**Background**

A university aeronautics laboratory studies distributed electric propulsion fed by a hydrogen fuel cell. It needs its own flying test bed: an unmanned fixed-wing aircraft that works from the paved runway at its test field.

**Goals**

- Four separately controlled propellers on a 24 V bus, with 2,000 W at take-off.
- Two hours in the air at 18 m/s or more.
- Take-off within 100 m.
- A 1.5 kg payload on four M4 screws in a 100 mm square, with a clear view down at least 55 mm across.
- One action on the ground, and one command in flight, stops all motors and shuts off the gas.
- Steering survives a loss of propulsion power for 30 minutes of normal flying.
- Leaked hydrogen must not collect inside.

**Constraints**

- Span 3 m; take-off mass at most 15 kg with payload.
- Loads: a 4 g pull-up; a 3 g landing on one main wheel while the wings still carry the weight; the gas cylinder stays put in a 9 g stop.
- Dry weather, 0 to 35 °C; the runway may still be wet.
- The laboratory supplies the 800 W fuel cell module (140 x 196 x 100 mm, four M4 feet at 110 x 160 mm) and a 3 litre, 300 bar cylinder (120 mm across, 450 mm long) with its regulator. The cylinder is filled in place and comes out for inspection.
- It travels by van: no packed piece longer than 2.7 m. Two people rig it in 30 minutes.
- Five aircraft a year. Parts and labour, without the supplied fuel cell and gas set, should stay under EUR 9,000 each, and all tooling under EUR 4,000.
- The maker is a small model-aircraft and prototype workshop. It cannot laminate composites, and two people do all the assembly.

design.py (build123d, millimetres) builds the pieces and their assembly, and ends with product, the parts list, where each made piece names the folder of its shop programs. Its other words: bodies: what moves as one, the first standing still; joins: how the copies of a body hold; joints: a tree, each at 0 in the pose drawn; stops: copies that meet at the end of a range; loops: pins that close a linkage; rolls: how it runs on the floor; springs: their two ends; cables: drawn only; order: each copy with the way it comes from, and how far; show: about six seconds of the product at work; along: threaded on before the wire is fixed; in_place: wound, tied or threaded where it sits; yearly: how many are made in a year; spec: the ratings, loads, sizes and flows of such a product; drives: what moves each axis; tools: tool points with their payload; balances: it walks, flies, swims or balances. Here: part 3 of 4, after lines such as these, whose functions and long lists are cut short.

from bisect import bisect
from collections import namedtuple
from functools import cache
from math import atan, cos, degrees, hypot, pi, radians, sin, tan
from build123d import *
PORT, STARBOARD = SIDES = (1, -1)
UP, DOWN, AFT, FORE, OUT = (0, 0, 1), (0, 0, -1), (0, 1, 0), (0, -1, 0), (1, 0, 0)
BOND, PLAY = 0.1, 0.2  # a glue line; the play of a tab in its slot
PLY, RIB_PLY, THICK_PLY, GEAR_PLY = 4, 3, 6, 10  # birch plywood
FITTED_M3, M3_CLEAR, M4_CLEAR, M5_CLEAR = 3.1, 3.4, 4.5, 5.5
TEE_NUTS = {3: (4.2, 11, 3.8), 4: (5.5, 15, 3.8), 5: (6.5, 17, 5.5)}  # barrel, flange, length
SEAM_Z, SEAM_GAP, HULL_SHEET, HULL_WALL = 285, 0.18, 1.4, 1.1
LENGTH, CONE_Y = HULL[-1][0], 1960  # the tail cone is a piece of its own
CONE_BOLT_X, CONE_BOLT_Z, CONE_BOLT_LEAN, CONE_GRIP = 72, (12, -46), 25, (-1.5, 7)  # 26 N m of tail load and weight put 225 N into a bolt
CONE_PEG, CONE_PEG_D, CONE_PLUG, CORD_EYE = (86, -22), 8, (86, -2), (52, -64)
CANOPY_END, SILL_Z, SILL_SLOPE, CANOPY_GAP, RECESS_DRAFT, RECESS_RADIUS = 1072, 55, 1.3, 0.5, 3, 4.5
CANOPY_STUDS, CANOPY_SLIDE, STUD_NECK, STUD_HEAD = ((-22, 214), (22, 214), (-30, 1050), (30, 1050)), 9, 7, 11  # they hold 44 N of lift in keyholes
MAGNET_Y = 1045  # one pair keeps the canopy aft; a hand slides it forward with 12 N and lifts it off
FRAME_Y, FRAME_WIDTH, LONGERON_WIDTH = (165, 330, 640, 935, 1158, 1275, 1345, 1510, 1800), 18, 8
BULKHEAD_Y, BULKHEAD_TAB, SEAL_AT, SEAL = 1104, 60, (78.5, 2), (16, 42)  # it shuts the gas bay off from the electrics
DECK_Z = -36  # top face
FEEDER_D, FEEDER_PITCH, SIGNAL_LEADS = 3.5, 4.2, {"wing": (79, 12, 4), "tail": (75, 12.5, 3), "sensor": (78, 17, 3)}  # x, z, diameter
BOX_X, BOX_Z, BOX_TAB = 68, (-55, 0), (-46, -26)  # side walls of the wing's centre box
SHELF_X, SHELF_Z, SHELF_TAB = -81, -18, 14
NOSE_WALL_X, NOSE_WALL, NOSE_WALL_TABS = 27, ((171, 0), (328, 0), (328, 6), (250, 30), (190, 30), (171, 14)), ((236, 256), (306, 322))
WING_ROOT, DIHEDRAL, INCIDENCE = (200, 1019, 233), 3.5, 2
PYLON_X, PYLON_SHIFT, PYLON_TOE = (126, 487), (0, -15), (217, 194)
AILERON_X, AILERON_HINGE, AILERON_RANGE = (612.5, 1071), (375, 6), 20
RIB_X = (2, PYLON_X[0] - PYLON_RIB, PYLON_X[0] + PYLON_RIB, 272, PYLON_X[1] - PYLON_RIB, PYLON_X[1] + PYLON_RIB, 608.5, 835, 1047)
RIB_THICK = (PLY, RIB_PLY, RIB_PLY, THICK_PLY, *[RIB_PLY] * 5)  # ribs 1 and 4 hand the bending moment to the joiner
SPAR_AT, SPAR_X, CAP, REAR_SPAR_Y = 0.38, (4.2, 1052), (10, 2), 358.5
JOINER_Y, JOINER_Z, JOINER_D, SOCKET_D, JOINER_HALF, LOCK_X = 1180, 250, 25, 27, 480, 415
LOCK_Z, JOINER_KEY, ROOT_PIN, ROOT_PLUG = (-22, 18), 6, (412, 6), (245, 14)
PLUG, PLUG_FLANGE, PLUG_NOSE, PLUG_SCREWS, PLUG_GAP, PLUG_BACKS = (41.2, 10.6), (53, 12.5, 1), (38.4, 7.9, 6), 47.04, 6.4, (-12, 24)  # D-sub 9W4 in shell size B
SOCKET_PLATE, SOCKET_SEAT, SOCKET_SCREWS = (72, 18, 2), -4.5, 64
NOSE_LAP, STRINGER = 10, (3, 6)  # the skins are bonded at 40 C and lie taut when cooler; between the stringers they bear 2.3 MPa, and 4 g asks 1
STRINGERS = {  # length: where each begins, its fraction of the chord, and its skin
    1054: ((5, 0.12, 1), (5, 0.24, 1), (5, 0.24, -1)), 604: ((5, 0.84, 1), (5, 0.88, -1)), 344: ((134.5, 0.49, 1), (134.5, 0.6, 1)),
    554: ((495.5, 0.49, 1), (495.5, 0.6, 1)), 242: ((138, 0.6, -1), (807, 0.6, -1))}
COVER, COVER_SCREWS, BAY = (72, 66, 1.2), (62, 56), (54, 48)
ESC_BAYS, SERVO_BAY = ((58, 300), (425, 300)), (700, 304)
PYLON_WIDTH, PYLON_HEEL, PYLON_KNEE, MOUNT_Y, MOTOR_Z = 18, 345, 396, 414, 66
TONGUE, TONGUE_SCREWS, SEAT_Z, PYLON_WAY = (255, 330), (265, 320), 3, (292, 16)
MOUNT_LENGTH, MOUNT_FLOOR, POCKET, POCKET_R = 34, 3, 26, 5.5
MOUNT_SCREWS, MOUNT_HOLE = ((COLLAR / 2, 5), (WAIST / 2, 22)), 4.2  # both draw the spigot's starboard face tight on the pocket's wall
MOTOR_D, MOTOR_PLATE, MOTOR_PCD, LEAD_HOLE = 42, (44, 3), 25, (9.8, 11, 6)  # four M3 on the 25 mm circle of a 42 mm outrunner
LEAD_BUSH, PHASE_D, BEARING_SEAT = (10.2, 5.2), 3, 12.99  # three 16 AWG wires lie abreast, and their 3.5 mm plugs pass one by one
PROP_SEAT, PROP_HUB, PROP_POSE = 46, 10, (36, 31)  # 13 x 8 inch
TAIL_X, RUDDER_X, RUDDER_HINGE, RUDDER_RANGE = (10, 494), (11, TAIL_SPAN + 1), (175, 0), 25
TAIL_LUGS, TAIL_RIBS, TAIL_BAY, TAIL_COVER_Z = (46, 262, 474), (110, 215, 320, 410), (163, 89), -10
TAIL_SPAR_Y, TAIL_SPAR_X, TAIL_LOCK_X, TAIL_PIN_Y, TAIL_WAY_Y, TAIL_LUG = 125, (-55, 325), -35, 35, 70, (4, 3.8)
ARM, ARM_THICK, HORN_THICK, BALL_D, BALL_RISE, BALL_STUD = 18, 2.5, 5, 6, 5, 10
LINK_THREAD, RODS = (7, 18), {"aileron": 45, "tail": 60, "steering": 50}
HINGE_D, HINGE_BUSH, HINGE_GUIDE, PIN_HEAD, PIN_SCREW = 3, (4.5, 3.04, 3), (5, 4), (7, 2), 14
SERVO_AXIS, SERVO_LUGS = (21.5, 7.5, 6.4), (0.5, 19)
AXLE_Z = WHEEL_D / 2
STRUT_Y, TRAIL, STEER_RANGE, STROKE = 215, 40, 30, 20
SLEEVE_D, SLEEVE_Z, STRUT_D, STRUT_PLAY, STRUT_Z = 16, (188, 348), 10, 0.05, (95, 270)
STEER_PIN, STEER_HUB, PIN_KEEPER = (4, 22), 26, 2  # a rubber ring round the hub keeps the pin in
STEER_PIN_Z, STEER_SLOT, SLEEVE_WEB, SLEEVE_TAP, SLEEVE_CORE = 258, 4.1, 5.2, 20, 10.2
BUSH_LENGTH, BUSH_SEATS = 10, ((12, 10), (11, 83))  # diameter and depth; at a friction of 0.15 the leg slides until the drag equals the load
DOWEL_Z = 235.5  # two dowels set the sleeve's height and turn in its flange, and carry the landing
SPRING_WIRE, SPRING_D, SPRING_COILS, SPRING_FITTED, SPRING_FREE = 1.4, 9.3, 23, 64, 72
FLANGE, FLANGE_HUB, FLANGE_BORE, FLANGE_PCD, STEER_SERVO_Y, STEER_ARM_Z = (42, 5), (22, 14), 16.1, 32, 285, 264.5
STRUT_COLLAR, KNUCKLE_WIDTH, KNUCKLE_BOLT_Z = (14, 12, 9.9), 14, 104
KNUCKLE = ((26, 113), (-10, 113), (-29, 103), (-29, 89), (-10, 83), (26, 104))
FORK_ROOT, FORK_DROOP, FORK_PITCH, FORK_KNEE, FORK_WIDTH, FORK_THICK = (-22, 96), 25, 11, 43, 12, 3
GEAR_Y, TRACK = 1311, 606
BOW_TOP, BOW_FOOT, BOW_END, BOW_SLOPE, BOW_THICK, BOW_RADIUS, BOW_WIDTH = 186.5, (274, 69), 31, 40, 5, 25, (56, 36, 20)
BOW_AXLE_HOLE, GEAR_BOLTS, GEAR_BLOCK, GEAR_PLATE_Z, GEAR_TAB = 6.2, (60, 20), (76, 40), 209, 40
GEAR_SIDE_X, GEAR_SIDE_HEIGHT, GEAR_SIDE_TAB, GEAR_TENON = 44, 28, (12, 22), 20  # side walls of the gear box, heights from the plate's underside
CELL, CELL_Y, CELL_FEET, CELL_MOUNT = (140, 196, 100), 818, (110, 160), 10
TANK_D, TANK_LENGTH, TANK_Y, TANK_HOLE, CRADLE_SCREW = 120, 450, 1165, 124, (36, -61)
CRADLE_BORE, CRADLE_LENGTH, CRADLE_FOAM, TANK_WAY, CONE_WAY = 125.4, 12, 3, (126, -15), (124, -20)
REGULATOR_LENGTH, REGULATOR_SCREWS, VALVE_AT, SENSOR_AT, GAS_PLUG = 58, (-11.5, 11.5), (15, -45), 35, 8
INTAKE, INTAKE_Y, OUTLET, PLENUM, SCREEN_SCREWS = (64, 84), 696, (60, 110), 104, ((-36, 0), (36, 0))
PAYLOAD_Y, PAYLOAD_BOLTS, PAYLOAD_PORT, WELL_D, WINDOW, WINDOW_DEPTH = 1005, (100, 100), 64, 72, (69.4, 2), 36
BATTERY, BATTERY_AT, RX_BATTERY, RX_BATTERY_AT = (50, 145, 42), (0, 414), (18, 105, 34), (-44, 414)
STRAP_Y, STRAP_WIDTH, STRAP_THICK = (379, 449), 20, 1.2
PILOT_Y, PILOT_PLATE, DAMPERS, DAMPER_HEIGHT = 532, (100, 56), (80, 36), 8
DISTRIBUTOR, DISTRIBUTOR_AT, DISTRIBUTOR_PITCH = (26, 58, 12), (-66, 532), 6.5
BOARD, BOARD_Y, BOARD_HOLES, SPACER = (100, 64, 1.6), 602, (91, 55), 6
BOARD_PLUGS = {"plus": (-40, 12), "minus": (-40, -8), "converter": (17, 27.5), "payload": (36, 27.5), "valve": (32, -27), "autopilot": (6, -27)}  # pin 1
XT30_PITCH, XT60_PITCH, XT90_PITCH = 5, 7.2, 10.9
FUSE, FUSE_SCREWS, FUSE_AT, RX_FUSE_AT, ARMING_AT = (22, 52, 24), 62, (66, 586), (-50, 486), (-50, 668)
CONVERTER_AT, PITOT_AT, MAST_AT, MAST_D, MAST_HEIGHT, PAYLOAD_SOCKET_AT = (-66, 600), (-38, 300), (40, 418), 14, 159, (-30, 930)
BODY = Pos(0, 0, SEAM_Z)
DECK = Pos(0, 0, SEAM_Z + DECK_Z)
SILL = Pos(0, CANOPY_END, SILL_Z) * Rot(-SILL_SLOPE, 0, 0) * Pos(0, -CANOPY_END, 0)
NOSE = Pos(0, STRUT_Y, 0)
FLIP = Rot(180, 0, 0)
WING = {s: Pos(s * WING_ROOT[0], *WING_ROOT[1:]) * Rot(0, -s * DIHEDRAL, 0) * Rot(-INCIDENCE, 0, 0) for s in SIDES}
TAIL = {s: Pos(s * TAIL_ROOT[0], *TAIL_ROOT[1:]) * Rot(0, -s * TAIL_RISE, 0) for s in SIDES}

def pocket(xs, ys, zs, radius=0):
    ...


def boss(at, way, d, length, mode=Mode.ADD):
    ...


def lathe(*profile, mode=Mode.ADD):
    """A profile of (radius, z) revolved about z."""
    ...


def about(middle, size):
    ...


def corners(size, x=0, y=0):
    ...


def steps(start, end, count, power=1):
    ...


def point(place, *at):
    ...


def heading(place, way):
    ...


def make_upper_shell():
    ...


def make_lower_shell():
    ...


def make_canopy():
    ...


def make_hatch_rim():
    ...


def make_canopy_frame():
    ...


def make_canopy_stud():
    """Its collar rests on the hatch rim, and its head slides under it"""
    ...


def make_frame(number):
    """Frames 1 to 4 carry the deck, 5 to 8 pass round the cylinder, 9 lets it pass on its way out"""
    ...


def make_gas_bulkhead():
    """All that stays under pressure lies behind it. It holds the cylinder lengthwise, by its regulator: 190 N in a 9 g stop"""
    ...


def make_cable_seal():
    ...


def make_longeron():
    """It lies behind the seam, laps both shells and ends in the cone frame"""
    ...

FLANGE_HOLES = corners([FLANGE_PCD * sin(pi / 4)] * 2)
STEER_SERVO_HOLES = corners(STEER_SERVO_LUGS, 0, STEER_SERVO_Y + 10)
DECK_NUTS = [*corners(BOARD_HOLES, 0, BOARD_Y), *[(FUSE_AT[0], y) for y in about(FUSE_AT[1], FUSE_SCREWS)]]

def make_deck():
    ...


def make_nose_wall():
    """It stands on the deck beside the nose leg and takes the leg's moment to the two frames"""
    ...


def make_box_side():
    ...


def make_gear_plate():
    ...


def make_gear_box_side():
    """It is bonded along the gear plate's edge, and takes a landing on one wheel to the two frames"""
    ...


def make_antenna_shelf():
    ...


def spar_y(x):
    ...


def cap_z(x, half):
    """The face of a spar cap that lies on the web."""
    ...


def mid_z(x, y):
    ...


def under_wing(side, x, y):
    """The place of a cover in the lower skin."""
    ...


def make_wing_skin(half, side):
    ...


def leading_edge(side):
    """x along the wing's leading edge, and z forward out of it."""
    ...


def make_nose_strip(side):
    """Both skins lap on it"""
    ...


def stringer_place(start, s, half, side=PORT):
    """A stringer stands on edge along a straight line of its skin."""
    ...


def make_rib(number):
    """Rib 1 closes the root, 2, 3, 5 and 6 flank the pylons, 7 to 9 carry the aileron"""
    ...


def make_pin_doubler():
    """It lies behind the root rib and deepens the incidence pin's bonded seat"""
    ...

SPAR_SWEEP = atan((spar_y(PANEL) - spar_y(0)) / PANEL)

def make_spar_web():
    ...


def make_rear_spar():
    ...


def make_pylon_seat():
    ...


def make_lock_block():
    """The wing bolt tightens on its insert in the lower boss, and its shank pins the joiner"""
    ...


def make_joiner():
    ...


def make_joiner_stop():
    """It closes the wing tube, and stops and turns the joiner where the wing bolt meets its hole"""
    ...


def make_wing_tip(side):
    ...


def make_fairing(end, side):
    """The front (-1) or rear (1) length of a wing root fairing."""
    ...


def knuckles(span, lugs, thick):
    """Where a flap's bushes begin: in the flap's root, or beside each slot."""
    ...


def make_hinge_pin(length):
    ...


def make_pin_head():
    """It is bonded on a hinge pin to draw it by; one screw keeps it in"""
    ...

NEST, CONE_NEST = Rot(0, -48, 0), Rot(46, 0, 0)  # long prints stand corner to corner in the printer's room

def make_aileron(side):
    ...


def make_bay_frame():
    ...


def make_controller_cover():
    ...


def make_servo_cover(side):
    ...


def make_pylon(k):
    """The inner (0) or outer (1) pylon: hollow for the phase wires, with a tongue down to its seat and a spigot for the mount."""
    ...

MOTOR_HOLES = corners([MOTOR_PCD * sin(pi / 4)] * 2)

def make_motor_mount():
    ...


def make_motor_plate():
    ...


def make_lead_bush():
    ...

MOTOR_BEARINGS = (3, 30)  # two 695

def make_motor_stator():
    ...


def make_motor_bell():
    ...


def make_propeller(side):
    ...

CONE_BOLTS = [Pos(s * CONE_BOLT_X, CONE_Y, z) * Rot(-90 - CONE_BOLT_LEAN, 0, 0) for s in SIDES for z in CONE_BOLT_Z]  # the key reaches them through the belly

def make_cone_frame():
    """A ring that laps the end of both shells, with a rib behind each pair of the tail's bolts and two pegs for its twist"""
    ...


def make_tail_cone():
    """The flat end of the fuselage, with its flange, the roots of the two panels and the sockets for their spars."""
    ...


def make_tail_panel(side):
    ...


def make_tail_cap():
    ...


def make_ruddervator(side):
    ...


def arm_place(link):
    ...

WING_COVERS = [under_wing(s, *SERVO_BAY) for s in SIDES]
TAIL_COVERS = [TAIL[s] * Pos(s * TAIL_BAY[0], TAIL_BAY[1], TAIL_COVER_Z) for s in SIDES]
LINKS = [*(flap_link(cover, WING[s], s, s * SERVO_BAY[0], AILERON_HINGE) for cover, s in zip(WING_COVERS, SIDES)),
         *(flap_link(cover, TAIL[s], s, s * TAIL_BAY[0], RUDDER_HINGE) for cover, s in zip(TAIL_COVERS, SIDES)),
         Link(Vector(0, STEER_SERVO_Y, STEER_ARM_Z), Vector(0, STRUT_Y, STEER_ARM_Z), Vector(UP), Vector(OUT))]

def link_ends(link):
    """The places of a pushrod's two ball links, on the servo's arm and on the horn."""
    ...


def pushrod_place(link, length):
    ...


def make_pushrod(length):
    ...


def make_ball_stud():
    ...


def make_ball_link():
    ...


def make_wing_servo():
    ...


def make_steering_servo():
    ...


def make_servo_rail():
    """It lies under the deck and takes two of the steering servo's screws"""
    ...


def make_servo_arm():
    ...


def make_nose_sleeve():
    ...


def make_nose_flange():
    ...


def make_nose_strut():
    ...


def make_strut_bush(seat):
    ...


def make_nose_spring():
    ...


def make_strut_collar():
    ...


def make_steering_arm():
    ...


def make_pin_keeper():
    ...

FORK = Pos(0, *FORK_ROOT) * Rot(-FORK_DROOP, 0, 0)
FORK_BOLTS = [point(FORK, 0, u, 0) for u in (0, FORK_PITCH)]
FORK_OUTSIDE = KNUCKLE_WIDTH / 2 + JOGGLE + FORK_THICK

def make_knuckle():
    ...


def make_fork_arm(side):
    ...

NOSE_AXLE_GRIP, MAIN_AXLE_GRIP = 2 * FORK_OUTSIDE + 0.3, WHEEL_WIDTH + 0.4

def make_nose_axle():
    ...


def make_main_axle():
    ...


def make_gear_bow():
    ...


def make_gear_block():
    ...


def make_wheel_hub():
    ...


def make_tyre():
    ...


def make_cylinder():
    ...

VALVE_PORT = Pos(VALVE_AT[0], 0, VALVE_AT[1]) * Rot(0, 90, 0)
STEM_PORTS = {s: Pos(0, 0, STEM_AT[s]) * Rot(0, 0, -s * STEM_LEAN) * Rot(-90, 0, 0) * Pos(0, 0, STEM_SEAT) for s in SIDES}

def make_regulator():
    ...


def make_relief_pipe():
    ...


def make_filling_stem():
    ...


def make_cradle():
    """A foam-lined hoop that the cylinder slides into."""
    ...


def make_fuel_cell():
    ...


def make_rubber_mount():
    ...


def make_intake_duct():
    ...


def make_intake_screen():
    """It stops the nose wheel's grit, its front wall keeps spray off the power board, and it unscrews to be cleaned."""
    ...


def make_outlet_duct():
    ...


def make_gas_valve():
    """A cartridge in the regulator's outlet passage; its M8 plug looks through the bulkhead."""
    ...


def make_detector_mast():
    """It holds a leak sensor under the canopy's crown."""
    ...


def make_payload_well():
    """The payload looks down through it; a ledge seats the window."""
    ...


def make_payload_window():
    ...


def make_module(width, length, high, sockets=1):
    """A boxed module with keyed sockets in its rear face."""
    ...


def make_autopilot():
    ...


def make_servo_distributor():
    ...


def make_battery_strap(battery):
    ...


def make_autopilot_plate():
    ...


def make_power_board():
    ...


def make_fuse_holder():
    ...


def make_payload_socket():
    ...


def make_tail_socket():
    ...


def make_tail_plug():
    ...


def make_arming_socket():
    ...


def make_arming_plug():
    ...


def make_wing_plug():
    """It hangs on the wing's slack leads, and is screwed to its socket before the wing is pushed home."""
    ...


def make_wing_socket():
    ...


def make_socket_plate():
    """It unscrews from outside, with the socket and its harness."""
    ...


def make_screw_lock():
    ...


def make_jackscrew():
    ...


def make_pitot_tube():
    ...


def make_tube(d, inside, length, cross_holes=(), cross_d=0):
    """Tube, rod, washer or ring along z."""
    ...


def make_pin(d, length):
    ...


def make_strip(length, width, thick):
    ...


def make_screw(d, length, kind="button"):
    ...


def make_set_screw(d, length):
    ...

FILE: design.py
def make_insert(d, length):
    with BuildPart() as piece:
        boss((0, 0, 0), DOWN, d + 1, length)
        Hole(d / 2)
    return piece.part


def make_locknut(d):
    flats, body, high = {3: (5.5, 2.4, 4), 6: (10, 5.2, 7)}[d]
    with BuildPart() as piece:
        with BuildSketch():
            RegularPolygon(flats / 2, 6, major_radius=False)
        extrude(amount=body)
        boss((0, 0, 0), UP, 0.92 * flats, high)
        Hole(d / 2)
    return piece.part


def make_tee_nut(d):
    barrel, flange, length = TEE_NUTS[d]
    with BuildPart() as piece:  # its prongs bite into the plywood
        lathe((d / 2, 1), (flange / 2, 1), (flange / 2, 0), (barrel / 2, 0), (barrel / 2, -length), (d / 2, -length))
    return piece.part


def make_clip(groove, d):
    with BuildPart() as piece:
        add(make_tube(d, groove, 0.7))
        pocket((0, d), about(0, 0.85 * groove), (0, 1))
    return piece.part


# ---------------------------------------------------------------- places

def across(frame, x, thick):
    """For a flat piece that stands across the span."""
    return frame * Plane.YZ.offset(x - thick / 2).location


def facing(frame, at, way):
    """For a round piece whose z points this way; its x stays upright."""
    return frame * Plane(at, x_dir=OUT if way[2] else UP, z_dir=way).location


def cap_place(side, half):
    a, b = (Vector(side * x, spar_y(x), cap_z(x, half) + half * CAP[1] / 2) for x in (SPAR_X[0] + 0.5, SPAR_X[1]))
    return WING[side] * Plane(a, x_dir=b - a, z_dir=(b - a).cross(Vector(AFT))).location


def web_place(side):
    along = Vector(side * cos(SPAR_SWEEP), sin(SPAR_SWEEP), 0)
    return WING[side] * Plane((0, spar_y(0), 0), x_dir=along, z_dir=along.cross(Vector(UP))).offset(-RIB_PLY / 2).location


def frame_place(number):
    return BODY * Plane.XZ.offset(-FRAME_Y[number - 1] - PLY).location


def rib_places(number):
    return [across(WING[s], s * RIB_X[number - 1], RIB_THICK[number - 1]) for s in SIDES]


def stringer_places(length):
    return [WING[s] * stringer_place(*row, s) for s in SIDES for row in STRINGERS[length]]


def hinge_places(frames, axis, stations):
    """On a hinge line, looking outboard."""
    return [facing(frames[s], (s * x, *axis), (s, 0, 0)) for s in SIDES for x in stations]


DRIVES = [(s, k) for s in SIDES for k in (0, 1)]  # port inner, port outer, starboard inner, starboard outer
PYLONS = [WING[s] * Pos(s * PYLON_X[k], PYLON_SHIFT[k], 0) for s, k in DRIVES]
MOUNTS = [at * Pos(0, MOUNT_Y + MOUNT_LENGTH, MOTOR_Z) * Rot(-90, 0, 0) for at in PYLONS]
MOTORS = [at * Pos(0, 0, MOTOR_PLATE[1]) for at in MOUNTS]
PROPELLERS = [at * Pos(0, 0, PROP_SEAT) * Rot(0, 0, -s * PROP_POSE[k]) for at, (s, k) in zip(MOTORS, DRIVES)]
ESC_COVERS = [under_wing(s, *ESC_BAYS[k]) for s, k in DRIVES]
SERVO_COVERS = WING_COVERS + TAIL_COVERS
JOINER = Pos(0, JOINER_Y, JOINER_Z)
SOCKET_PLATES = [WING[s] * Plane((s * SOCKET_SEAT, *ROOT_PLUG), x_dir=AFT, z_dir=(s, 0, 0)).location for s in SIDES]
DOUBLER_X = PLY + THICK_PLY / 2
PIN_DOUBLERS = [across(WING[s] * Pos(0, ROOT_PIN[0], ROOT_PIN[1] - DOUBLER_X * tan(radians(DIHEDRAL))), s * DOUBLER_X, THICK_PLY) for s in SIDES]
ROOT_PLUGS = [at * Pos(0, 0, SOCKET_PLATE[2] + PLUG_FLANGE[2]) for at in SOCKET_PLATES]
PIN_HEADS = [frames[s] * Plane((s * x, *axis), x_dir=way, z_dir=(-s, 0, 0)).location for frames, x, axis, way in ((WING, 0, AILERON_HINGE, AFT), (TAIL, TAIL_X[0], RUDDER_HINGE, FORE)) for s in SIDES]
LINK_ENDS = [at for link in LINKS for at in link_ends(link)]
TAIL_PLUGS = [BODY * Pos(s * CONE_PLUG[0], CONE_Y, CONE_PLUG[1]) for s in SIDES]
CRADLES = [BODY * Plane((0, y + PLY, 0), x_dir=(-1, 0, 0), z_dir=AFT).location for y in FRAME_Y[6:8]]
TANK = BODY * Pos(0, TANK_Y, 0) * Rot(-90, 0, 0)
UNDER_DECK, RIM = DECK * Pos(0, 0, -PLY), BODY * SILL * Pos(0, 0, -HULL_WALL - PLY)
CANOPY_BASE = BODY * SILL * Pos(0, 0, CANOPY_GAP)
WHEELS = [facing(Pos(), at, (s, 0, 0)) for s, at in ((1, (0, STRUT_Y + TRAIL, AXLE_Z)), *[(s, (s * TRACK / 2, GEAR_Y, AXLE_Z)) for s in SIDES])]
KNUCKLE_BOLTS = [(KNUCKLE_WIDTH / 2 + FORK_THICK, p.Y, p.Z) for p in FORK_BOLTS]
SOCKET_X = (WING_ROOT[0] + 0.5, JOINER_HALF + 6)
TAIL_SPAR_LENGTH = TAIL_SPAR_X[1] - TAIL_SPAR_X[0]

if __name__ == "__main__":
    def copies(piece, places):
        return [place * piece for place in places]

    assembly = Compound(children=[
        BODY * Pos(0, 0, -SEAM_GAP / 2) * make_lower_shell(),  # Lower shell-1
        BODY * Pos(0, 0, SEAM_GAP / 2) * make_upper_shell(),  # Upper shell-1
        BODY * SILL * make_canopy(),  # Canopy-1
        CANOPY_BASE * make_canopy_frame(),  # Canopy frame-1
        RIM * make_hatch_rim(),  # Hatch rim-1
        *copies(make_pin(10, 5), [CANOPY_BASE * Pos(0, MAGNET_Y, z) for z in (-5, 0)]),  # Magnet

        *copies(make_canopy_stud(), [CANOPY_BASE * Pos(x, y, 0) for x, y in CANOPY_STUDS]),  # Canopy stud
        *copies(make_screw(2.9, 13, "tapping"), [CANOPY_BASE * Pos(x, y, PLY) for x, y in CANOPY_STUDS]),  # Stud screw
        frame_place(1) * make_frame(1),  # Nose frame-1
        frame_place(2) * make_frame(2),  # Battery frame-1
        frame_place(3) * make_frame(3),  # Intake frame-1
        frame_place(4) * make_frame(4),  # Payload frame-1
        frame_place(5) * make_frame(5),  # Front main frame-1
        frame_place(6) * make_frame(6),  # Rear main frame-1
        frame_place(7) * make_frame(7),  # Gear frame-1
        frame_place(8) * make_frame(8),  # Cylinder frame-1
        frame_place(9) * make_frame(9),  # Tail frame-1
        BODY * Plane.XZ.offset(-BULKHEAD_Y - RIB_PLY).location * make_gas_bulkhead(),  # Gas bulkhead-1
        *copies(make_cable_seal(), [BODY * Pos(0, BULKHEAD_Y + RIB_PLY / 2, 0) * Rot(0, 0, turn) for turn in (0, 180)]),  # Cable seal
        *copies(make_longeron(), [BODY * Rot(0, turn, 0) * Pos(0, 0, -PLY / 2) for turn in (0, 180)]),  # Longeron
        UNDER_DECK * make_deck(),  # Deck-1
        *copies(make_nose_wall(), [across(DECK, s * NOSE_WALL_X, PLY) for s in SIDES]),  # Nose wall
        *copies(make_box_side(), [across(BODY, s * BOX_X, PLY) for s in SIDES]),  # Centre box side
        Pos(0, GEAR_Y, GEAR_PLATE_Z) * make_gear_plate(),  # Gear plate-1
        *copies(make_gear_box_side(), [across(Pos(0, GEAR_Y, GEAR_PLATE_Z), s * GEAR_SIDE_X, PLY) for s in SIDES]),  # Gear box side
        BODY * Pos(SHELF_X, FRAME_Y[8], SHELF_Z - PLY) * make_antenna_shelf(),  # Antenna shelf-1
        WING[PORT] * make_fairing(-1, PORT),  # Port front fairing-1
        WING[PORT] * make_fairing(1, PORT),  # Port rear fairing-1
        WING[STARBOARD] * make_fairing(-1, STARBOARD),  # Starboard front fairing-1
        WING[STARBOARD] * make_fairing(1, STARBOARD),  # Starboard rear fairing-1
        facing(JOINER, (2.5 - WING_ROOT[0], 0, 0), OUT) * make_tube(SOCKET_D, JOINER_D + 0.1, 2 * WING_ROOT[0] - 5),  # Centre tube-1
        facing(JOINER, (-JOINER_HALF, 0, 0), OUT) * make_joiner(),  # Joiner-1

        WING[PORT] * make_wing_skin(1, PORT),  # Port upper skin-1
        WING[PORT] * make_wing_skin(-1, PORT),  # Port lower skin-1
        WING[STARBOARD] * make_wing_skin(1, STARBOARD),  # Starboard upper skin-1
        WING[STARBOARD] * make_wing_skin(-1, STARBOARD),  # Starboard lower skin-1
        *copies(make_rib(1), rib_places(1)),  # Root rib
        *copies(make_rib(2), rib_places(2)),  # Pylon rib A
        *copies(make_rib(3), rib_places(3)),  # Pylon rib B
        *copies(make_rib(4), rib_places(4)),  # Joiner rib
        *copies(make_rib(5), rib_places(5)),  # Pylon rib C
        *copies(make_rib(6), rib_places(6)),  # Pylon rib D
        *copies(make_rib(7), rib_places(7)),  # Aileron rib
        *copies(make_rib(8), rib_places(8)),  # Hinge rib
        *copies(make_rib(9), rib_places(9)),  # End rib
        *copies(make_spar_web(), map(web_place, SIDES)),  # Spar web
        *copies(make_strip(1050, *CAP), [cap_place(s, half) for s in SIDES for half in (1, -1)]),  # Spar cap
        *copies(make_strip(1054, *STRINGER), stringer_places(1054)),  # Front stringer
        *copies(make_strip(604, *STRINGER), stringer_places(604)),  # Rear stringer
        *copies(make_strip(344, *STRINGER), stringer_places(344)),  # Middle stringer
        *copies(make_strip(554, *STRINGER), stringer_places(554)),  # Outer stringer
        *copies(make_strip(242, *STRINGER), stringer_places(242)),  # Short stringer
        WING[PORT] * leading_edge(PORT) * make_nose_strip(PORT),  # Port nose strip-1
        WING[STARBOARD] * leading_edge(STARBOARD) * make_nose_strip(STARBOARD),  # Starboard nose strip-1
        *copies(make_rear_spar(), [WING[s] * Plane((0, REAR_SPAR_Y + s * RIB_PLY / 2, 0), x_dir=(s, 0, 0), z_dir=(0, -s, 0)).location for s in SIDES]),  # Rear spar
        *copies(make_tube(SOCKET_D, JOINER_D + 0.1, SOCKET_X[1] - SOCKET_X[0], (LOCK_X - SOCKET_X[0],), M5_CLEAR), [facing(JOINER, (s * SOCKET_X[0], 0, 0), (s, 0, 0)) for s in SIDES]),  # Wing tube
        *copies(make_joiner_stop(), [facing(JOINER, (s * (JOINER_HALF + BOND), 0, 0), (s, 0, 0)) for s in SIDES]),  # Joiner stop
        *copies(make_lock_block(), [JOINER * Pos(s * LOCK_X, 0, 0) for s in SIDES]),  # Lock block
        *copies(make_insert(5, 8), [JOINER * Pos(s * LOCK_X, 0, LOCK_Z[0]) * FLIP for s in SIDES]),  # Lock insert
        *copies(make_screw(5, 40), [JOINER * Pos(s * LOCK_X, 0, LOCK_Z[0]) * FLIP for s in SIDES]),  # Wing bolt
        *copies(make_pin(6, 24), [facing(Pos(), point(WING[s], 0, *ROOT_PIN) - Vector(s * 12, 0, 0), (s, 0, 0)) for s in SIDES]),  # Incidence pin
        *copies(make_pin_doubler(), PIN_DOUBLERS),  # Pin doubler
        *copies(make_wing_plug(), ROOT_PLUGS),  # Wing plug
        *copies(make_wing_socket(), ROOT_PLUGS),  # Wing socket
        *copies(make_socket_plate(), SOCKET_PLATES),  # Socket plate
        *copies(make_screw(2.2, 6.5, "tapping"), [at * Pos(x, 0, SOCKET_PLATE[2]) for at in SOCKET_PLATES for x in about(0, SOCKET_SCREWS)]),  # Socket plate screw
        *copies(make_screw_lock(), [at * Pos(x, 0, 0) for at in ROOT_PLUGS for x in about(0, PLUG_SCREWS)]),  # Screw lock
        *copies(make_jackscrew(), [at * Pos(x, 0, PLUG_GAP + PLUG_FLANGE[2]) for at in ROOT_PLUGS for x in about(0, PLUG_SCREWS)]),  # Jackscrew
        WING[PORT] * make_wing_tip(PORT),  # Port wing tip-1
        WING[STARBOARD] * make_wing_tip(STARBOARD),  # Starboard wing tip-1
        WING[PORT] * NEST.inverse() * make_aileron(PORT),  # Port aileron-1
        WING[STARBOARD] * NEST.inverse() * make_aileron(STARBOARD),  # Starboard aileron-1
        *copies(make_hinge_pin(1067), hinge_places(WING, AILERON_HINGE, [-PIN_HEAD[0]])),  # Aileron hinge pin
        *copies(make_tube(*HINGE_GUIDE, 606), hinge_places(WING, AILERON_HINGE, [0.5])),  # Hinge pin guide
        *copies(make_tee_nut(3), [at * Pos(PIN_SCREW, 0, -PLY) * FLIP for at in PIN_HEADS[:2]]),  # Root rib nut
        *copies(make_bay_frame(), [at * Pos(0, 0, COVER[2]) for at in ESC_COVERS + WING_COVERS]),  # Bay frame
        *copies(make_controller_cover(), ESC_COVERS),  # Controller cover
        *copies(make_module(26, 44, 9, 0), [at * Pos(0, 0, COVER[2]) for at in ESC_COVERS]),  # Speed controller
        *copies(make_screw(2.2, 6.5, "tapping"), [at * Pos(x, y, 0) * FLIP for at in ESC_COVERS + SERVO_COVERS for x, y in corners(COVER_SCREWS)]),  # Cover screw

        *copies(make_pylon_seat(), [at * Pos(0, 0, SEAT_Z - PLY) for at in PYLONS]),  # Pylon seat
        *copies(make_pylon(0), [WING[s] * Pos(s * PYLON_X[0], 0, 0) for s in SIDES]),  # Inner pylon
        *copies(make_pylon(1), [WING[s] * Pos(s * PYLON_X[1], 0, 0) for s in SIDES]),  # Outer pylon
        *copies(make_insert(4, 8), [at * Pos(0, y, SEAT_Z) * FLIP for at in PYLONS for y in TONGUE_SCREWS]),  # Pylon insert
        *copies(make_tube(9, 4.3, 0.8), [at * Pos(0, y, SEAT_Z - PLY) * FLIP for at in PYLONS for y in TONGUE_SCREWS]),  # Pylon washer
        *copies(make_screw(4, 12), [at * Pos(0, y, SEAT_Z - PLY - 0.8) * FLIP for at in PYLONS for y in TONGUE_SCREWS]),  # Pylon screw
        *copies(make_motor_mount(), MOUNTS),  # Motor mount
        *copies(make_insert(4, 6), [facing(at, (-POCKET / 2, MOUNT_Y + y, MOTOR_Z), (-1, 0, 0)) for at in PYLONS for _, y in MOUNT_SCREWS]),  # Mount insert
        *copies(make_screw(4, 10), [facing(at, (-x, MOUNT_Y + y, MOTOR_Z), (-1, 0, 0)) for at in PYLONS for x, y in MOUNT_SCREWS[:1]]),  # Mount screw
        *copies(make_screw(4, 8), [facing(at, (-x, MOUNT_Y + y, MOTOR_Z), (-1, 0, 0)) for at in PYLONS for x, y in MOUNT_SCREWS[1:]]),  # Rear mount screw
        *copies(make_motor_plate(), MOUNTS),  # Motor plate
        *copies(make_lead_bush(), [at * Pos(0, 0, -MOUNT_FLOOR) for at in MOUNTS]),  # Lead bush
        *copies(make_screw(3, 12, "cap"), [at * Pos(x, y, -MOUNT_FLOOR) * FLIP for at in MOUNTS for x, y in MOTOR_HOLES]),  # Motor screw
        *copies(make_motor_stator(), MOTORS),  # Motor stator
        *copies(make_tube(13, 5, 4), [at * Pos(0, 0, z) for at in MOTORS for z in MOTOR_BEARINGS]),  # Motor bearing
        *copies(make_motor_bell(), MOTORS),  # Motor bell
        *copies(make_clip(4, 9), [at * Pos(0, 0, 2.28) for at in MOTORS]),  # Shaft clip
        *copies(make_propeller(PORT), PROPELLERS[:2]),  # Port propeller
        *copies(make_propeller(STARBOARD), PROPELLERS[2:]),  # Starboard propeller
        *copies(make_tube(12, 6.4, 1.6), [at * Pos(0, 0, PROP_HUB) for at in PROPELLERS]),  # Propeller washer
        *copies(make_locknut(6), [at * Pos(0, 0, PROP_HUB + 1.6) for at in PROPELLERS]),  # Propeller nut

        BODY * make_cone_frame(),  # Cone frame-1
        BODY * CONE_NEST.inverse() * make_tail_cone(),  # Tail cone-1
        *copies(make_insert(4, 8), [BODY * at * Pos(0, 0, CONE_GRIP[0]) for at in CONE_BOLTS]),  # Cone nut
        *copies(make_screw(4, 16, "cap"), [BODY * at * Pos(0, 0, CONE_GRIP[1]) for at in CONE_BOLTS]),  # Cone bolt
        *copies(make_tail_socket(), TAIL_PLUGS),  # Tail socket
        *copies(make_tail_plug(), TAIL_PLUGS),  # Tail plug
        TAIL[PORT] * NEST.inverse() * make_tail_panel(PORT),  # Port tail panel-1
        TAIL[STARBOARD] * NEST.inverse() * make_tail_panel(STARBOARD),  # Starboard tail panel-1
        TAIL[PORT] * NEST.inverse() * make_ruddervator(PORT),  # Port ruddervator-1
        TAIL[STARBOARD] * NEST.inverse() * make_ruddervator(STARBOARD),  # Starboard ruddervator-1
        *copies(make_tail_cap(), [TAIL[s] * Rot(0, 90 - 90 * s, 0) for s in SIDES]),  # Tail cap
        *copies(make_tube(10, 8, TAIL_SPAR_LENGTH, (TAIL_LOCK_X - TAIL_SPAR_X[0],), 3.1), [facing(TAIL[s], (s * TAIL_SPAR_X[0], TAIL_SPAR_Y, 0), (s, 0, 0)) for s in SIDES]),  # Tail spar
        *copies(make_pin(4, 20), [facing(TAIL[s], (s * (TAIL_X[0] - 14), TAIL_PIN_Y, 0), (s, 0, 0)) for s in SIDES]),  # Tail pin
        *copies(make_screw(2.9, 19, "tapping"), [TAIL[s] * Pos(s * TAIL_LOCK_X, TAIL_SPAR_Y, -8) * FLIP for s in SIDES]),  # Tail screw
        *copies(make_hinge_pin(484), hinge_places(TAIL, RUDDER_HINGE, [TAIL_X[0] - PIN_HEAD[0]])),  # Tail hinge pin
        *copies(make_insert(3, 5), [at * Pos(PIN_SCREW, 0, 0) for at in PIN_HEADS[2:]]),  # Tail insert
        *copies(make_pin_head(), PIN_HEADS),  # Pin head
        *copies(make_screw(3, 8), [at * Pos(PIN_SCREW, 0, PIN_HEAD[1]) for at in PIN_HEADS]),  # Pin head screw
        *copies(make_tube(*HINGE_BUSH), [at * Pos(0, 0, -HINGE_BUSH[2] / 2) for at in hinge_places(WING, AILERON_HINGE, RIB_X[-3:]) + hinge_places(TAIL, RUDDER_HINGE, TAIL_LUGS)]),  # Lug bush
        *copies(make_tube(*HINGE_BUSH), hinge_places(WING, AILERON_HINGE, knuckles(AILERON_X, RIB_X[-3:], RIB_PLY)) + hinge_places(TAIL, RUDDER_HINGE, knuckles(RUDDER_X, TAIL_LUGS, TAIL_LUG[0]))),  # Flap bush

        *copies(make_servo_cover(PORT), SERVO_COVERS[::2]),  # Port servo cover
        *copies(make_servo_cover(STARBOARD), SERVO_COVERS[1::2]),  # Starboard servo cover
        *copies(make_wing_servo(), [Plane(link.servo, x_dir=heading(at, FORE), z_dir=link.out).location for at, link in zip(SERVO_COVERS, LINKS)]),  # Servo
        *copies(make_servo_arm(), map(arm_place, LINKS[:4])),  # Servo arm
        *copies(make_screw(2.2, 6.5, "tapping"), [at * Pos(s * SERVO_LUGS[0], y, SERVO_AXIS[2] + 1) for at, s in zip(SERVO_COVERS, SIDES + SIDES) for y in about(0, 2 * SERVO_LUGS[1])]),  # Servo screw
        *copies(make_pushrod(RODS["aileron"]), [pushrod_place(link, RODS["aileron"]) for link in LINKS[:2]]),  # Aileron pushrod
        *copies(make_pushrod(RODS["tail"]), [pushrod_place(link, RODS["tail"]) for link in LINKS[2:4]]),  # Tail pushrod
        pushrod_place(LINKS[4], RODS["steering"]) * make_pushrod(RODS["steering"]),  # Steering pushrod-1
        *copies(make_ball_link(), LINK_ENDS),  # Ball link
        *copies(make_ball_stud(), LINK_ENDS),  # Ball stud
        *copies(make_locknut(3), [at * Pos(0, 0, -grip) * FLIP for at, grip in zip(LINK_ENDS, [ARM_THICK, HORN_THICK] * len(LINKS))]),  # Link nut

        NOSE * UNDER_DECK * make_nose_flange(),  # Nose flange-1
        *copies(make_tube(7, 3.2, 0.5), [NOSE * DECK * Pos(x, y, 0) for x, y in FLANGE_HOLES]),  # Flange washer
        *copies(make_screw(3, 10), [NOSE * DECK * Pos(x, y, 0.5) for x, y in FLANGE_HOLES]),  # Flange screw
        NOSE * Pos(0, 0, SLEEVE_Z[0]) * make_nose_sleeve(),  # Nose sleeve-1
        *copies(make_pin(3, 5), [facing(NOSE, (s * FLANGE_HUB[0] / 2, 0, DOWEL_Z), (-s, 0, 0)) for s in SIDES]),  # Sleeve dowel
        NOSE * Pos(0, 0, SLEEVE_Z[0]) * make_strut_bush(BUSH_SEATS[0]),  # Lower strut bush-1
        NOSE * Pos(0, 0, SLEEVE_Z[0] + BUSH_SEATS[1][1] - BUSH_LENGTH) * make_strut_bush(BUSH_SEATS[1]),  # Upper strut bush-1
        NOSE * Pos(0, 0, STRUT_Z[0]) * make_nose_strut(),  # Nose strut-1
        NOSE * Pos(0, 0, STRUT_Z[1]) * make_nose_spring(),  # Nose spring-1
        NOSE * Pos(0, 0, STRUT_Z[1] + SPRING_FITTED + 12) * make_set_screw(12, 12),  # Preload screw-1
        NOSE * Pos(0, 0, STEER_ARM_Z) * make_steering_arm(),  # Steering arm-1
        facing(NOSE, (0, -STEER_PIN[1] / 2, STEER_PIN_Z), AFT) * make_pin(*STEER_PIN),  # Steering pin-1
        NOSE * Pos(0, 0, STEER_PIN_Z) * make_pin_keeper(),  # Pin keeper-1
        Plane(LINKS[4].servo, x_dir=AFT).location * make_steering_servo(),  # Steering servo-1
        arm_place(LINKS[4]) * make_servo_arm(),  # Steering servo arm-1
        *copies(make_servo_rail(), [UNDER_DECK * Pos(0, y, 0) for _, y in STEER_SERVO_HOLES[:2]]),  # Servo rail
        *copies(make_screw(2.2, 13, "tapping"), [DECK * Pos(x, y, 2.5) for x, y in STEER_SERVO_HOLES]),  # Steering servo screw
        NOSE * Pos(0, 0, KNUCKLE[0][1]) * make_strut_collar(),  # Strut collar-1
        across(NOSE, 0, 0) * make_knuckle(),  # Knuckle-1
        facing(NOSE, (KNUCKLE_WIDTH / 2, 0, KNUCKLE_BOLT_Z), OUT) * make_screw(3, 20),  # Knuckle bolt-1
        facing(NOSE, (-KNUCKLE_WIDTH / 2, 0, KNUCKLE_BOLT_Z), (-1, 0, 0)) * make_locknut(3),  # Knuckle nut-1
        across(NOSE * FORK, (KNUCKLE_WIDTH + FORK_THICK) / 2, 0) * make_fork_arm(PORT),  # Port fork arm-1
        across(NOSE * FORK, -(KNUCKLE_WIDTH + FORK_THICK) / 2, 0) * make_fork_arm(STARBOARD),  # Starboard fork arm-1
        *copies(make_screw(3, 25), [facing(NOSE, at, OUT) for at in KNUCKLE_BOLTS]),  # Fork bolt
        *copies(make_locknut(3), [facing(NOSE, (-x, y, z), (-1, 0, 0)) for x, y, z in KNUCKLE_BOLTS]),  # Fork nut
        WHEELS[0] * FLIP * Pos(0, 0, -FORK_OUTSIDE) * make_nose_axle(),  # Nose axle-1
        Pos(0, GEAR_Y, 0) * make_gear_bow(),  # Gear bow-1
        Pos(0, GEAR_Y, BOW_TOP + BOW_THICK / 2) * make_gear_block(),  # Gear block-1
        *copies(make_screw(5, 35, "cap"), [Pos(x, y, BOW_TOP - BOW_THICK / 2) * FLIP for x, y in corners(GEAR_BOLTS, 0, GEAR_Y)]),  # Gear bolt
        *copies(make_tee_nut(5), [Pos(x, y, GEAR_PLATE_Z + GEAR_PLY) for x, y in corners(GEAR_BOLTS, 0, GEAR_Y)]),  # Gear nut
        *copies(make_main_axle(), [at * Pos(0, 0, -MAIN_AXLE_GRIP / 2) for at in WHEELS[1:]]),  # Main axle
        *copies(make_locknut(6), [facing(Pos(), (s * (BOW_FOOT[0] - BOW_THICK / 2), GEAR_Y, AXLE_Z), (-s, 0, 0)) for s in SIDES]),  # Axle nut
        *copies(make_wheel_hub(), WHEELS),  # Wheel hub
        *copies(make_tyre(), WHEELS),  # Tyre
        *copies(make_clip(5, 11), [WHEELS[0] * FLIP * Pos(0, 0, NOSE_AXLE_GRIP - FORK_OUTSIDE), *[at * Pos(0, 0, MAIN_AXLE_GRIP / 2) for at in WHEELS[1:]]]),  # Axle clip

        TANK * make_cylinder(),  # Hydrogen cylinder-1
        TANK * make_regulator(),  # Regulator-1
        *copies(make_cradle(), CRADLES),  # Cradle
        *copies(make_screw(3, 12), [at * Pos(s * CRADLE_SCREW[0], CRADLE_SCREW[1], 3) for at in CRADLES for s in SIDES]),  # Cradle screw
        *copies(make_locknut(3), [at * Pos(s * CRADLE_SCREW[0], CRADLE_SCREW[1], -PLY) * FLIP for at in CRADLES for s in SIDES]),  # Cradle nut
        *copies(make_tube(CRADLE_BORE, CRADLE_BORE - 2 * CRADLE_FOAM, CRADLE_LENGTH), CRADLES),  # Cradle pad
        TANK * STEM_PORTS[PORT] * make_relief_pipe(),  # Relief pipe-1
        TANK * STEM_PORTS[STARBOARD] * make_filling_stem(),  # Filling stem-1
        *copies(make_screw(4, 8), [TANK * Pos(x, 0, -REGULATOR_LENGTH - RIB_PLY) * FLIP for x in REGULATOR_SCREWS]),  # Regulator screw
        TANK * VALVE_PORT * make_gas_valve(),  # Gas valve-1
        DECK * Pos(0, CELL_Y, CELL_MOUNT) * make_fuel_cell(),  # Fuel cell-1
        DECK * Pos(0, CELL_Y, 0) * make_tube(PLENUM + 12, PLENUM - 6, CELL_MOUNT),  # Duct seal-1
        *copies(make_rubber_mount(), [DECK * Pos(x, y, 0) for x, y in corners(CELL_FEET, 0, CELL_Y)]),  # Rubber mount
        *copies(make_screw(4, 8), [UNDER_DECK * Pos(x, y, 0) * FLIP for x, y in corners(CELL_FEET, 0, CELL_Y)]),  # Rubber mount screw
        UNDER_DECK * Pos(0, INTAKE_Y, 0) * make_intake_duct(),  # Intake duct-1
        DECK * Pos(0, INTAKE_Y, 0) * make_intake_screen(),  # Intake screen-1
        *copies(make_screw(2.2, 13, "tapping"), [DECK * Pos(x, INTAKE_Y + y, 1.6) for x, y in SCREEN_SCREWS]),  # Screen screw
        UNDER_DECK * Pos(0, CELL_Y, 0) * make_outlet_duct(),  # Outlet duct-1
        *copies(make_module(26, 16, 12, 0), [frame_place(5) * Pos(0, 71, PLY), DECK * Pos(*MAST_AT, MAST_HEIGHT) * Rot(0, 0, 90)]),  # Hydrogen detector
        DECK * Pos(*MAST_AT) * make_detector_mast(),  # Detector mast-1
        UNDER_DECK * Pos(0, PAYLOAD_Y, 0) * make_payload_well(),  # Payload well-1
        UNDER_DECK * Pos(0, PAYLOAD_Y, -WINDOW_DEPTH - WINDOW[1]) * make_payload_window(),  # Payload window-1
        *copies(make_tee_nut(4), [UNDER_DECK * Pos(x, y, 0) * FLIP for x, y in corners(PAYLOAD_BOLTS, 0, PAYLOAD_Y)]),  # Payload nut
        DECK * Pos(*PAYLOAD_SOCKET_AT) * make_payload_socket(),  # Payload socket-1

        DECK * Pos(*BATTERY_AT) * make_module(*BATTERY),  # Buffer battery-1
        *copies(make_battery_strap(BATTERY), [DECK * Pos(BATTERY_AT[0], y, 0) for y in STRAP_Y]),  # Battery strap
        DECK * Pos(*RX_BATTERY_AT) * make_module(*RX_BATTERY),  # Avionics battery-1
        DECK * Pos(*RX_BATTERY_AT) * make_battery_strap(RX_BATTERY),  # Avionics battery strap-1
        *copies(make_tube(14, 0, DAMPER_HEIGHT), [DECK * Pos(x, y, 0) for x, y in corners(DAMPERS, 0, PILOT_Y)]),  # Damper
        DECK * Pos(0, PILOT_Y, DAMPER_HEIGHT) * make_autopilot_plate(),  # Autopilot plate-1
        DECK * Pos(0, PILOT_Y, DAMPER_HEIGHT + RIB_PLY) * make_autopilot(),  # Autopilot-1
        DECK * Pos(*DISTRIBUTOR_AT) * make_servo_distributor(),  # Servo distributor-1
        DECK * Pos(*CONVERTER_AT) * make_module(20, 44, 13, 0),  # Avionics converter-1
        DECK * Pos(45, 366, 0) * make_module(22, 44, 12),  # Control receiver-1
        DECK * Pos(45, 456, 0) * make_module(26, 52, 11),  # Telemetry radio-1
        DECK * Pos(-44, 346, 0) * make_module(20, 18, 10, 0),  # Airspeed sensor-1
        DECK * Pos(*PITOT_AT) * make_pitot_tube(),  # Pitot tube-1
        BODY * Pos(SHELF_X, FRAME_Y[8] + 26, SHELF_Z) * make_module(26, 34, 11, 0),  # Satellite receiver-1
        DECK * Pos(0, BOARD_Y, SPACER) * make_power_board(),  # Power board-1
        *copies(make_tube(6, 3.2, SPACER), [DECK * Pos(x, y, 0) for x, y in corners(BOARD_HOLES, 0, BOARD_Y)]),  # Board spacer
        *copies(make_screw(3, 12), [DECK * Pos(x, y, SPACER + BOARD[2]) for x, y in corners(BOARD_HOLES, 0, BOARD_Y)]),  # Board screw
        *copies(make_tee_nut(3), [UNDER_DECK * Pos(x, y, 0) * FLIP for x, y in DECK_NUTS]),  # Board nut
        DECK * Pos(*FUSE_AT) * make_fuse_holder(),  # Main fuse-1
        *copies(make_screw(3, 8), [DECK * Pos(x, y, 3) for x, y in DECK_NUTS[4:]]),  # Holder screw
        DECK * Pos(*RX_FUSE_AT) * make_module(12, 24, 16, 0),  # Avionics fuse-1
        DECK * Pos(*ARMING_AT) * make_arming_socket(),  # Arming socket-1
        DECK * Pos(*ARMING_AT) * make_arming_plug(),  # Arming plug-1
    ])


# ---------------------------------------------------------------- the product

WHITE, RED, GREY, DARK, BLACK = "#f0f0f0", "#a00606", "#8c8c8c", "#555555", "#161616"
HANDS = ("Port", "Starboard")
FRAMES = ("Nose frame", "Battery frame", "Intake frame", "Payload frame", "Front main frame", "Rear main frame", "Gear frame", "Cylinder frame", "Tail frame")
RIBS = ("Root rib", "Pylon rib A", "Pylon rib B", "Joiner rib", "Pylon rib C", "Pylon rib D", "Aileron rib", "Hinge rib", "End rib")
SURFACES = ("port aileron", "starboard aileron", "port ruddervator", "starboard ruddervator", "nose steering")
THROWS = (AILERON_RANGE, AILERON_RANGE, RUDDER_RANGE, RUDDER_RANGE, STEER_RANGE)
PUSHRODS = ("Aileron pushrod-1", "Aileron pushrod-2", "Tail pushrod-1", "Tail pushrod-2", "Steering pushrod-1")
ROTORS = [f"{hand.lower()} {place} propeller" for hand in HANDS for place in ("inner", "outer")]
BLADES = [f"{hand} propeller-{k}" for hand in HANDS for k in (1, 2)]
PYLON_COPIES = [f"{place} pylon-{k}" for k in (1, 2) for place in ("Inner", "Outer")]
SERVO_COVER_COPIES = [f"{hand} servo cover-{k}" for k in (1, 2) for hand in HANDS]

STRINGER_NAMES = {f"{place} stringer": length for place, length in zip(("Front", "Rear", "Middle", "Outer", "Short"), STRINGERS)}
WHEEL_NAMES = ("nose wheel", "port wheel", "starboard wheel")
MOTOR = "brushless outrunner motor 4240, 12N14P, 550 rpm/V, 22.2 V 500 W, with M6 propeller adapter"
SERVO = "digital wing servo 30 x 10 x 35, metal gears 250:1, potentiometer, 7.4 V, 1.1 N m"
STEERING_SERVO = "digital standard servo 40 x 20 x 38, metal gears, potentiometer, 7.4 V, 2 N m"
WHEEL = "model aircraft wheel 86 x 26, nylon hub with 6 mm bore, rubber tyre"
BALL_LINK = "ball link M3: nylon socket with a self-locking thread, snapped without play on a 6 mm steel ball with M3 stud"


def made(name, material, finish):
    return {name: {"folder": name.lower().replace(" ", "_"), "material": material, "finish": finish}}


def bought(name, what, material, finish, grams, **more):
    return {name: {"bought": what, "material": material, "finish": finish, "grams": grams, **more}}


def thread(male, d, pitch, start, end):
    return {"male": male, "d": d, "pitch": pitch, "from": start, "to": end}


def lot(name, count, k=1):
    """The names of the k-th lot of so many copies."""
    return [f"{name}-{(k - 1) * count + i + 1}" for i in range(count)]


def joined(how, one, *others):
    return [[one, other, how] for other in others]


def put(what, way=None, travel=40):
    step = {"put": [what] if isinstance(what, str) else what}
    return step if way is None else {**step, "from": list(way), "travel": travel}


def steer_in(what, *moves):
    """A piece that is brought in round a corner; the moves lead from its place outward."""
    return {**put(what), "path": [*map(list, moves)]}


def group(name, *work):
    return {"group": name, "steps": list(work)}


def hinge(name, on, at, axis, throw=None):
    joint = {"name": name, "type": "hinge", "on": on, "moves": name, "at": list(at), "axis": list(axis)}
    return {**joint, "range": [-throw, throw]} if throw else joint


def lead(d, finish, *points):
    points = [Vector(p) for p in points]
    legs = [(b - a).normalized() for a, b in zip(points, points[1:])]
    ways = [legs[0], *((a + b).normalized() for a, b in zip(legs, legs[1:])), legs[-1]]
    return {"d": d, "finish": finish, "through": [["airframe", list(p), list(way)] for p, way in zip(points, ways)]}


def on(place, side, *points):
    return [point(place, side * x, y, z) for x, y, z in points]


def servo_steps(k):
    """A servo on its cover."""
    up = heading(SERVO_COVERS[k - 1], UP)
    return [group(f"servo {k}", put(SERVO_COVER_COPIES[k - 1]), put([f"Servo-{k}", f"Servo arm-{k}"], up), put(lot("Servo screw", 2, k), up)),
            put(f"@servo {k}", -up), put(lot("Cover screw", 4, 4 + k), -up)]


def linkage_steps(k):
    link, ends = LINKS[k - 1], zip(lot("Ball link", 2, k), lot("Ball stud", 2, k), link_ends(LINKS[k - 1]))
    return [group(f"pushrod {k}", put(PUSHRODS[k - 1]), *(put([socket, stud], -heading(at, OUT), 12) for socket, stud, at in ends)),
            put(f"@pushrod {k}", link.out, 10),
            *(steer_in(nut, link.out * (grip - BALL_STUD - 0.5), link.arm * 70) for nut, grip in zip(lot("Link nut", 2, k), (ARM_THICK, HORN_THICK)))]


def hinge_steps(k, flap, pin):
    """A flap's bushes cure on the hinge pin, and so in line."""
    frame = (WING, TAIL)[k > 2][SIDES[(k - 1) % 2]]
    inward, aft = heading(PIN_HEADS[k - 1], UP), heading(frame, AFT)
    return [put(lot("Lug bush", 3, k), -inward, 5), group(f"flap {k}", put(flap), steer_in(lot("Flap bush", 3, k), inward * 3.4, aft * -30)), put(f"@flap {k}", aft, 110),
            group(f"hinge pin {k}", put(pin), put(f"Pin head-{k}", inward)), put(f"@hinge pin {k}", inward, 1080), put(f"Pin head screw-{k}", inward)]


def stringers(k):
    """One wing's stringers: name, place, the ribs that each crosses, and its skin."""
    return [(copy, WING[SIDES[k - 1]] * stringer_place(start, s, half, SIDES[k - 1]), [f"{rib}-{k}" for rib, x in zip(RIBS, RIB_X) if start < x < start + length], half)
            for name, length in STRINGER_NAMES.items() for copy, (start, s, half) in zip(lot(name, len(STRINGERS[length]), k), STRINGERS[length])]


def drive_steps(k):
    """A pylon with its motor, and the speed controller beside it."""
    up, aft, out = (heading(PYLONS[k - 1], way) for way in (UP, AFT, OUT))
    front, rear = lot("Motor bearing", 2, k)
    under = heading(ESC_COVERS[k - 1], DOWN)
    return [group(f"pylon {k}", put(PYLON_COPIES[k - 1]), put(lot("Pylon insert", 2, k), -up), put(lot("Mount insert", 2, k), -out)),
            put(f"@pylon {k}", up, 60), put(lot("Pylon washer", 2, k), -up), put(lot("Pylon screw", 2, k), -up),
            group(f"motor {k}", put(f"Motor stator-{k}"), put(front, -aft), put(rear, aft), put(f"Motor bell-{k}", aft, 60),
                  put(f"Shaft clip-{k}", -out, 6), put(f"Motor plate-{k}", -aft), put(f"Motor mount-{k}", -aft), put(lot("Motor screw", 4, k), -aft, 50),
                  put(f"Lead bush-{k}", -aft)),
            put(f"@motor {k}", aft), put([f"Mount screw-{k}", f"Rear mount screw-{k}"], -out),
            group(f"controller {k}", put(f"Controller cover-{k}"), put(f"Speed controller-{k}", -under)),
            put(f"@controller {k}", under), put(lot("Cover screw", 4, k), under)]


def wing_steps(k):
    hand, side = HANDS[k - 1], SIDES[k - 1]
    up, out, level = heading(WING[side], UP), heading(WING[side], (side, 0, 0)), Vector(side, 0, 0)
    bays = [*lot("Bay frame", 2, k), f"Bay frame-{4 + k}"]
    return [group(f"lower skin {k}", put(f"{hand} lower skin-1"), put(bays, up)),
            group(f"wing {k}", put(f"Spar web-{k}"), put([f"{rib}-{k}" for rib in RIBS[1:]], up, 70), put(f"Rear spar-{k}", -up, 50),
                  put(f"Spar cap-{2 * k - 1}", up), put(f"Spar cap-{2 * k}", -up), put(lot("Pylon seat", 2, k), out), put(f"Root rib-{k}", -out),
                  put(f"Lock block-{k}", up, 60), put(f"Wing tube-{k}", -level, 290), put(f"Joiner stop-{k}", level, 20), put(f"Lock insert-{k}", DOWN),
                  put(f"Incidence pin-{k}", -level), put(f"Pin doubler-{k}", level, 20), put(f"Root rib nut-{k}", out, 20), put(f"Hinge pin guide-{k}", -out, 610),
                  *(put(copy, heading(at, UP), 20) for copy, at, _, _ in stringers(k)), put(f"{hand} nose strip-1", heading(WING[side], FORE)),
                  put(f"@lower skin {k}", -up), put(f"{hand} upper skin-1", up, 60), put(f"{hand} wing tip-1", out), *hinge_steps(k, f"{hand} aileron-1", f"Aileron hinge pin-{k}"),
                  *servo_steps(k), *linkage_steps(k), *drive_steps(2 * k - 1), *drive_steps(2 * k)),
            put(f"Wing plug-{k}", out), put(lot("Jackscrew", 2, k), out), put(f"@wing {k}", level, 300), put(f"Wing bolt-{k}", DOWN, 60)]


def tail_steps(k):
    hand, side = HANDS[k - 1], SIDES[k - 1]
    out = heading(TAIL[side], (side, 0, 0))
    return [group(f"tail {k}", put(f"{hand} tail panel-1"), put(f"Tail spar-{k}", -out, 330), put(f"Tail pin-{k}", -out), put(f"Tail cap-{k}", out),
                  put(f"Tail insert-{k}", -out), *hinge_steps(2 + k, f"{hand} ruddervator-1", f"Tail hinge pin-{k}"), *servo_steps(2 + k), *linkage_steps(2 + k)),
            put(f"@tail {k}", out, 80), put(f"Tail screw-{k}", heading(TAIL[side], DOWN))]


def fairing_steps(k):
    hand, level, out = HANDS[k - 1], Vector(SIDES[k - 1], 0, 0), heading(ROOT_PLUGS[k - 1], UP)
    return [put(f"{hand} front fairing-1", level, 160), put(f"{hand} rear fairing-1", level, 160),
            group(f"socket {k}", put(f"Socket plate-{k}"), put(f"Wing socket-{k}", out), put(lot("Screw lock", 2, k), out)), put(f"@socket {k}", out), put(lot("Socket plate screw", 2, k), out)]


def wing_joins(k):
    hand, ribs = HANDS[k - 1], [f"{rib}-{k}" for rib in RIBS]
    upper, lower, (top_cap, bottom_cap), seats = f"{hand} upper skin-1", f"{hand} lower skin-1", lot("Spar cap", 2, k), lot("Pylon seat", 2, k)
    return [*joined("glue", f"Spar web-{k}", *ribs, top_cap, bottom_cap), *joined("glue", f"Rear spar-{k}", *ribs),
            *joined("glue", upper, *ribs, top_cap, f"Rear spar-{k}", lower, f"{hand} wing tip-1"),
            *joined("glue", lower, *ribs, bottom_cap, f"Rear spar-{k}", f"{hand} wing tip-1", *lot("Bay frame", 2, k), f"Bay frame-{4 + k}"),
            *joined("glue", seats[0], *ribs[1:3]), *joined("glue", seats[1], *ribs[4:6]),
            *joined("glue", f"Wing tube-{k}", *ribs[:4], f"Lock block-{k}", f"Joiner stop-{k}"), *joined("press", f"Lock insert-{k}", f"Lock block-{k}"),
            *joined("glue", f"{hand} nose strip-1", upper, lower, *ribs[1:]), *joined("glue", f"Hinge pin guide-{k}", *ribs[:6]),
            *(join for copy, _, crossed, half in stringers(k) for join in joined("glue", copy, upper if half > 0 else lower, *crossed)),
            *([bush, rib, "glue"] for bush, rib in zip(lot("Lug bush", 3, k), ribs[-3:])), *joined("glue", f"{hand} aileron-1", *lot("Flap bush", 3, k)),
            *joined("glue", f"{hand} tail panel-1", *lot("Lug bush", 3, 2 + k)), *joined("glue", f"{hand} ruddervator-1", *lot("Flap bush", 3, 2 + k)),
            *joined("glue", f"Pin head-{k}", f"Aileron hinge pin-{k}"), *joined("glue", f"Pin head-{2 + k}", f"Tail hinge pin-{k}"), *joined("press", f"Tail insert-{k}", f"{hand} tail panel-1"),
            *joined("glue", ribs[0], f"Root rib nut-{k}", f"Incidence pin-{k}"),  # pin, tubes and joiner stop cure with the wing on the fuselage
            *joined("glue", f"Pin doubler-{k}", ribs[0], f"Incidence pin-{k}"),
            *joined("glue", f"{hand} front fairing-1", "Lower shell-1", "Centre tube-1"),
            *joined("glue", f"{hand} rear fairing-1", "Lower shell-1", f"{hand} front fairing-1"),
            *joined("glue", f"{hand} tail panel-1", f"Tail spar-{k}", f"Tail pin-{k}", f"Tail cap-{k}")]


def phase_leads(side, k):
    """Three wires abreast; they turn a quarter as they climb the pylon."""
    (bay_x, bay_y), x, shift, (y, z) = ESC_BAYS[k], PYLON_X[k], PYLON_SHIFT[k], PYLON_WAY
    level = MOTOR_Z - LEAD_HOLE[0]
    return [lead(PHASE_D, "black rubber", *on(WING[side], side, (bay_x + 13, bay_y - 8 + u, mid_z(bay_x, bay_y) - 14), (x - 32, y + shift + 4 + u, z - 6)),
                 *on(WING[side] * Pos(side * x, shift, 0), side, (-18, y + u, z - 1), (-8, y + u, z), (-1, y + 1 + u, z + 9), (-0.6 * u, y + 6 + 0.8 * u, 36), (-u, y + 20, 45), (-u, 340, 51),
                     (-u, 400, MOTOR_Z - 2), (-u, 428, level + 3), (-u, 441, level), (-u, MOUNT_Y + MOUNT_LENGTH + MOTOR_PLATE[1] + 17, level))) for u in steps(-PHASE_D - BOND, PHASE_D + BOND, 2)]


def deck_lead(d, finish, *points):
    return lead(d, finish, *on(DECK, PORT, *points))


def on_board(at, *heights):
    return [(at[0], BOARD_Y + at[1], BOARD_TOP + z) for z in heights]


def plus_pin(plug):
    x, y = BOARD_PLUGS[plug]
    return x - XT30_PITCH, y


def outlet(k):
    """A lead as it leaves the distributor's k-th socket."""
    return [(DISTRIBUTOR_AT[0], DISTRIBUTOR_AT[1] + (k - 3.5) * DISTRIBUTOR_PITCH, DISTRIBUTOR[2] + z) for z in (-3, 12)]


def along(x, z, *frames):
    """Straight through these frames, and through the bulkhead ahead of frame 5."""
    return [(x, y + dy, z) for n in frames for y in [BULKHEAD_Y] * (n == 5) + [FRAME_Y[n - 1]] for dy in (-12, 16)]


def aft_way(side, *frames):
    """A sensor's lead through the frames; heights from the deck."""
    return [(side * x, y, z - DECK_Z) for x, y, z in along(*SIGNAL_LEADS["sensor"][:2], *frames)]
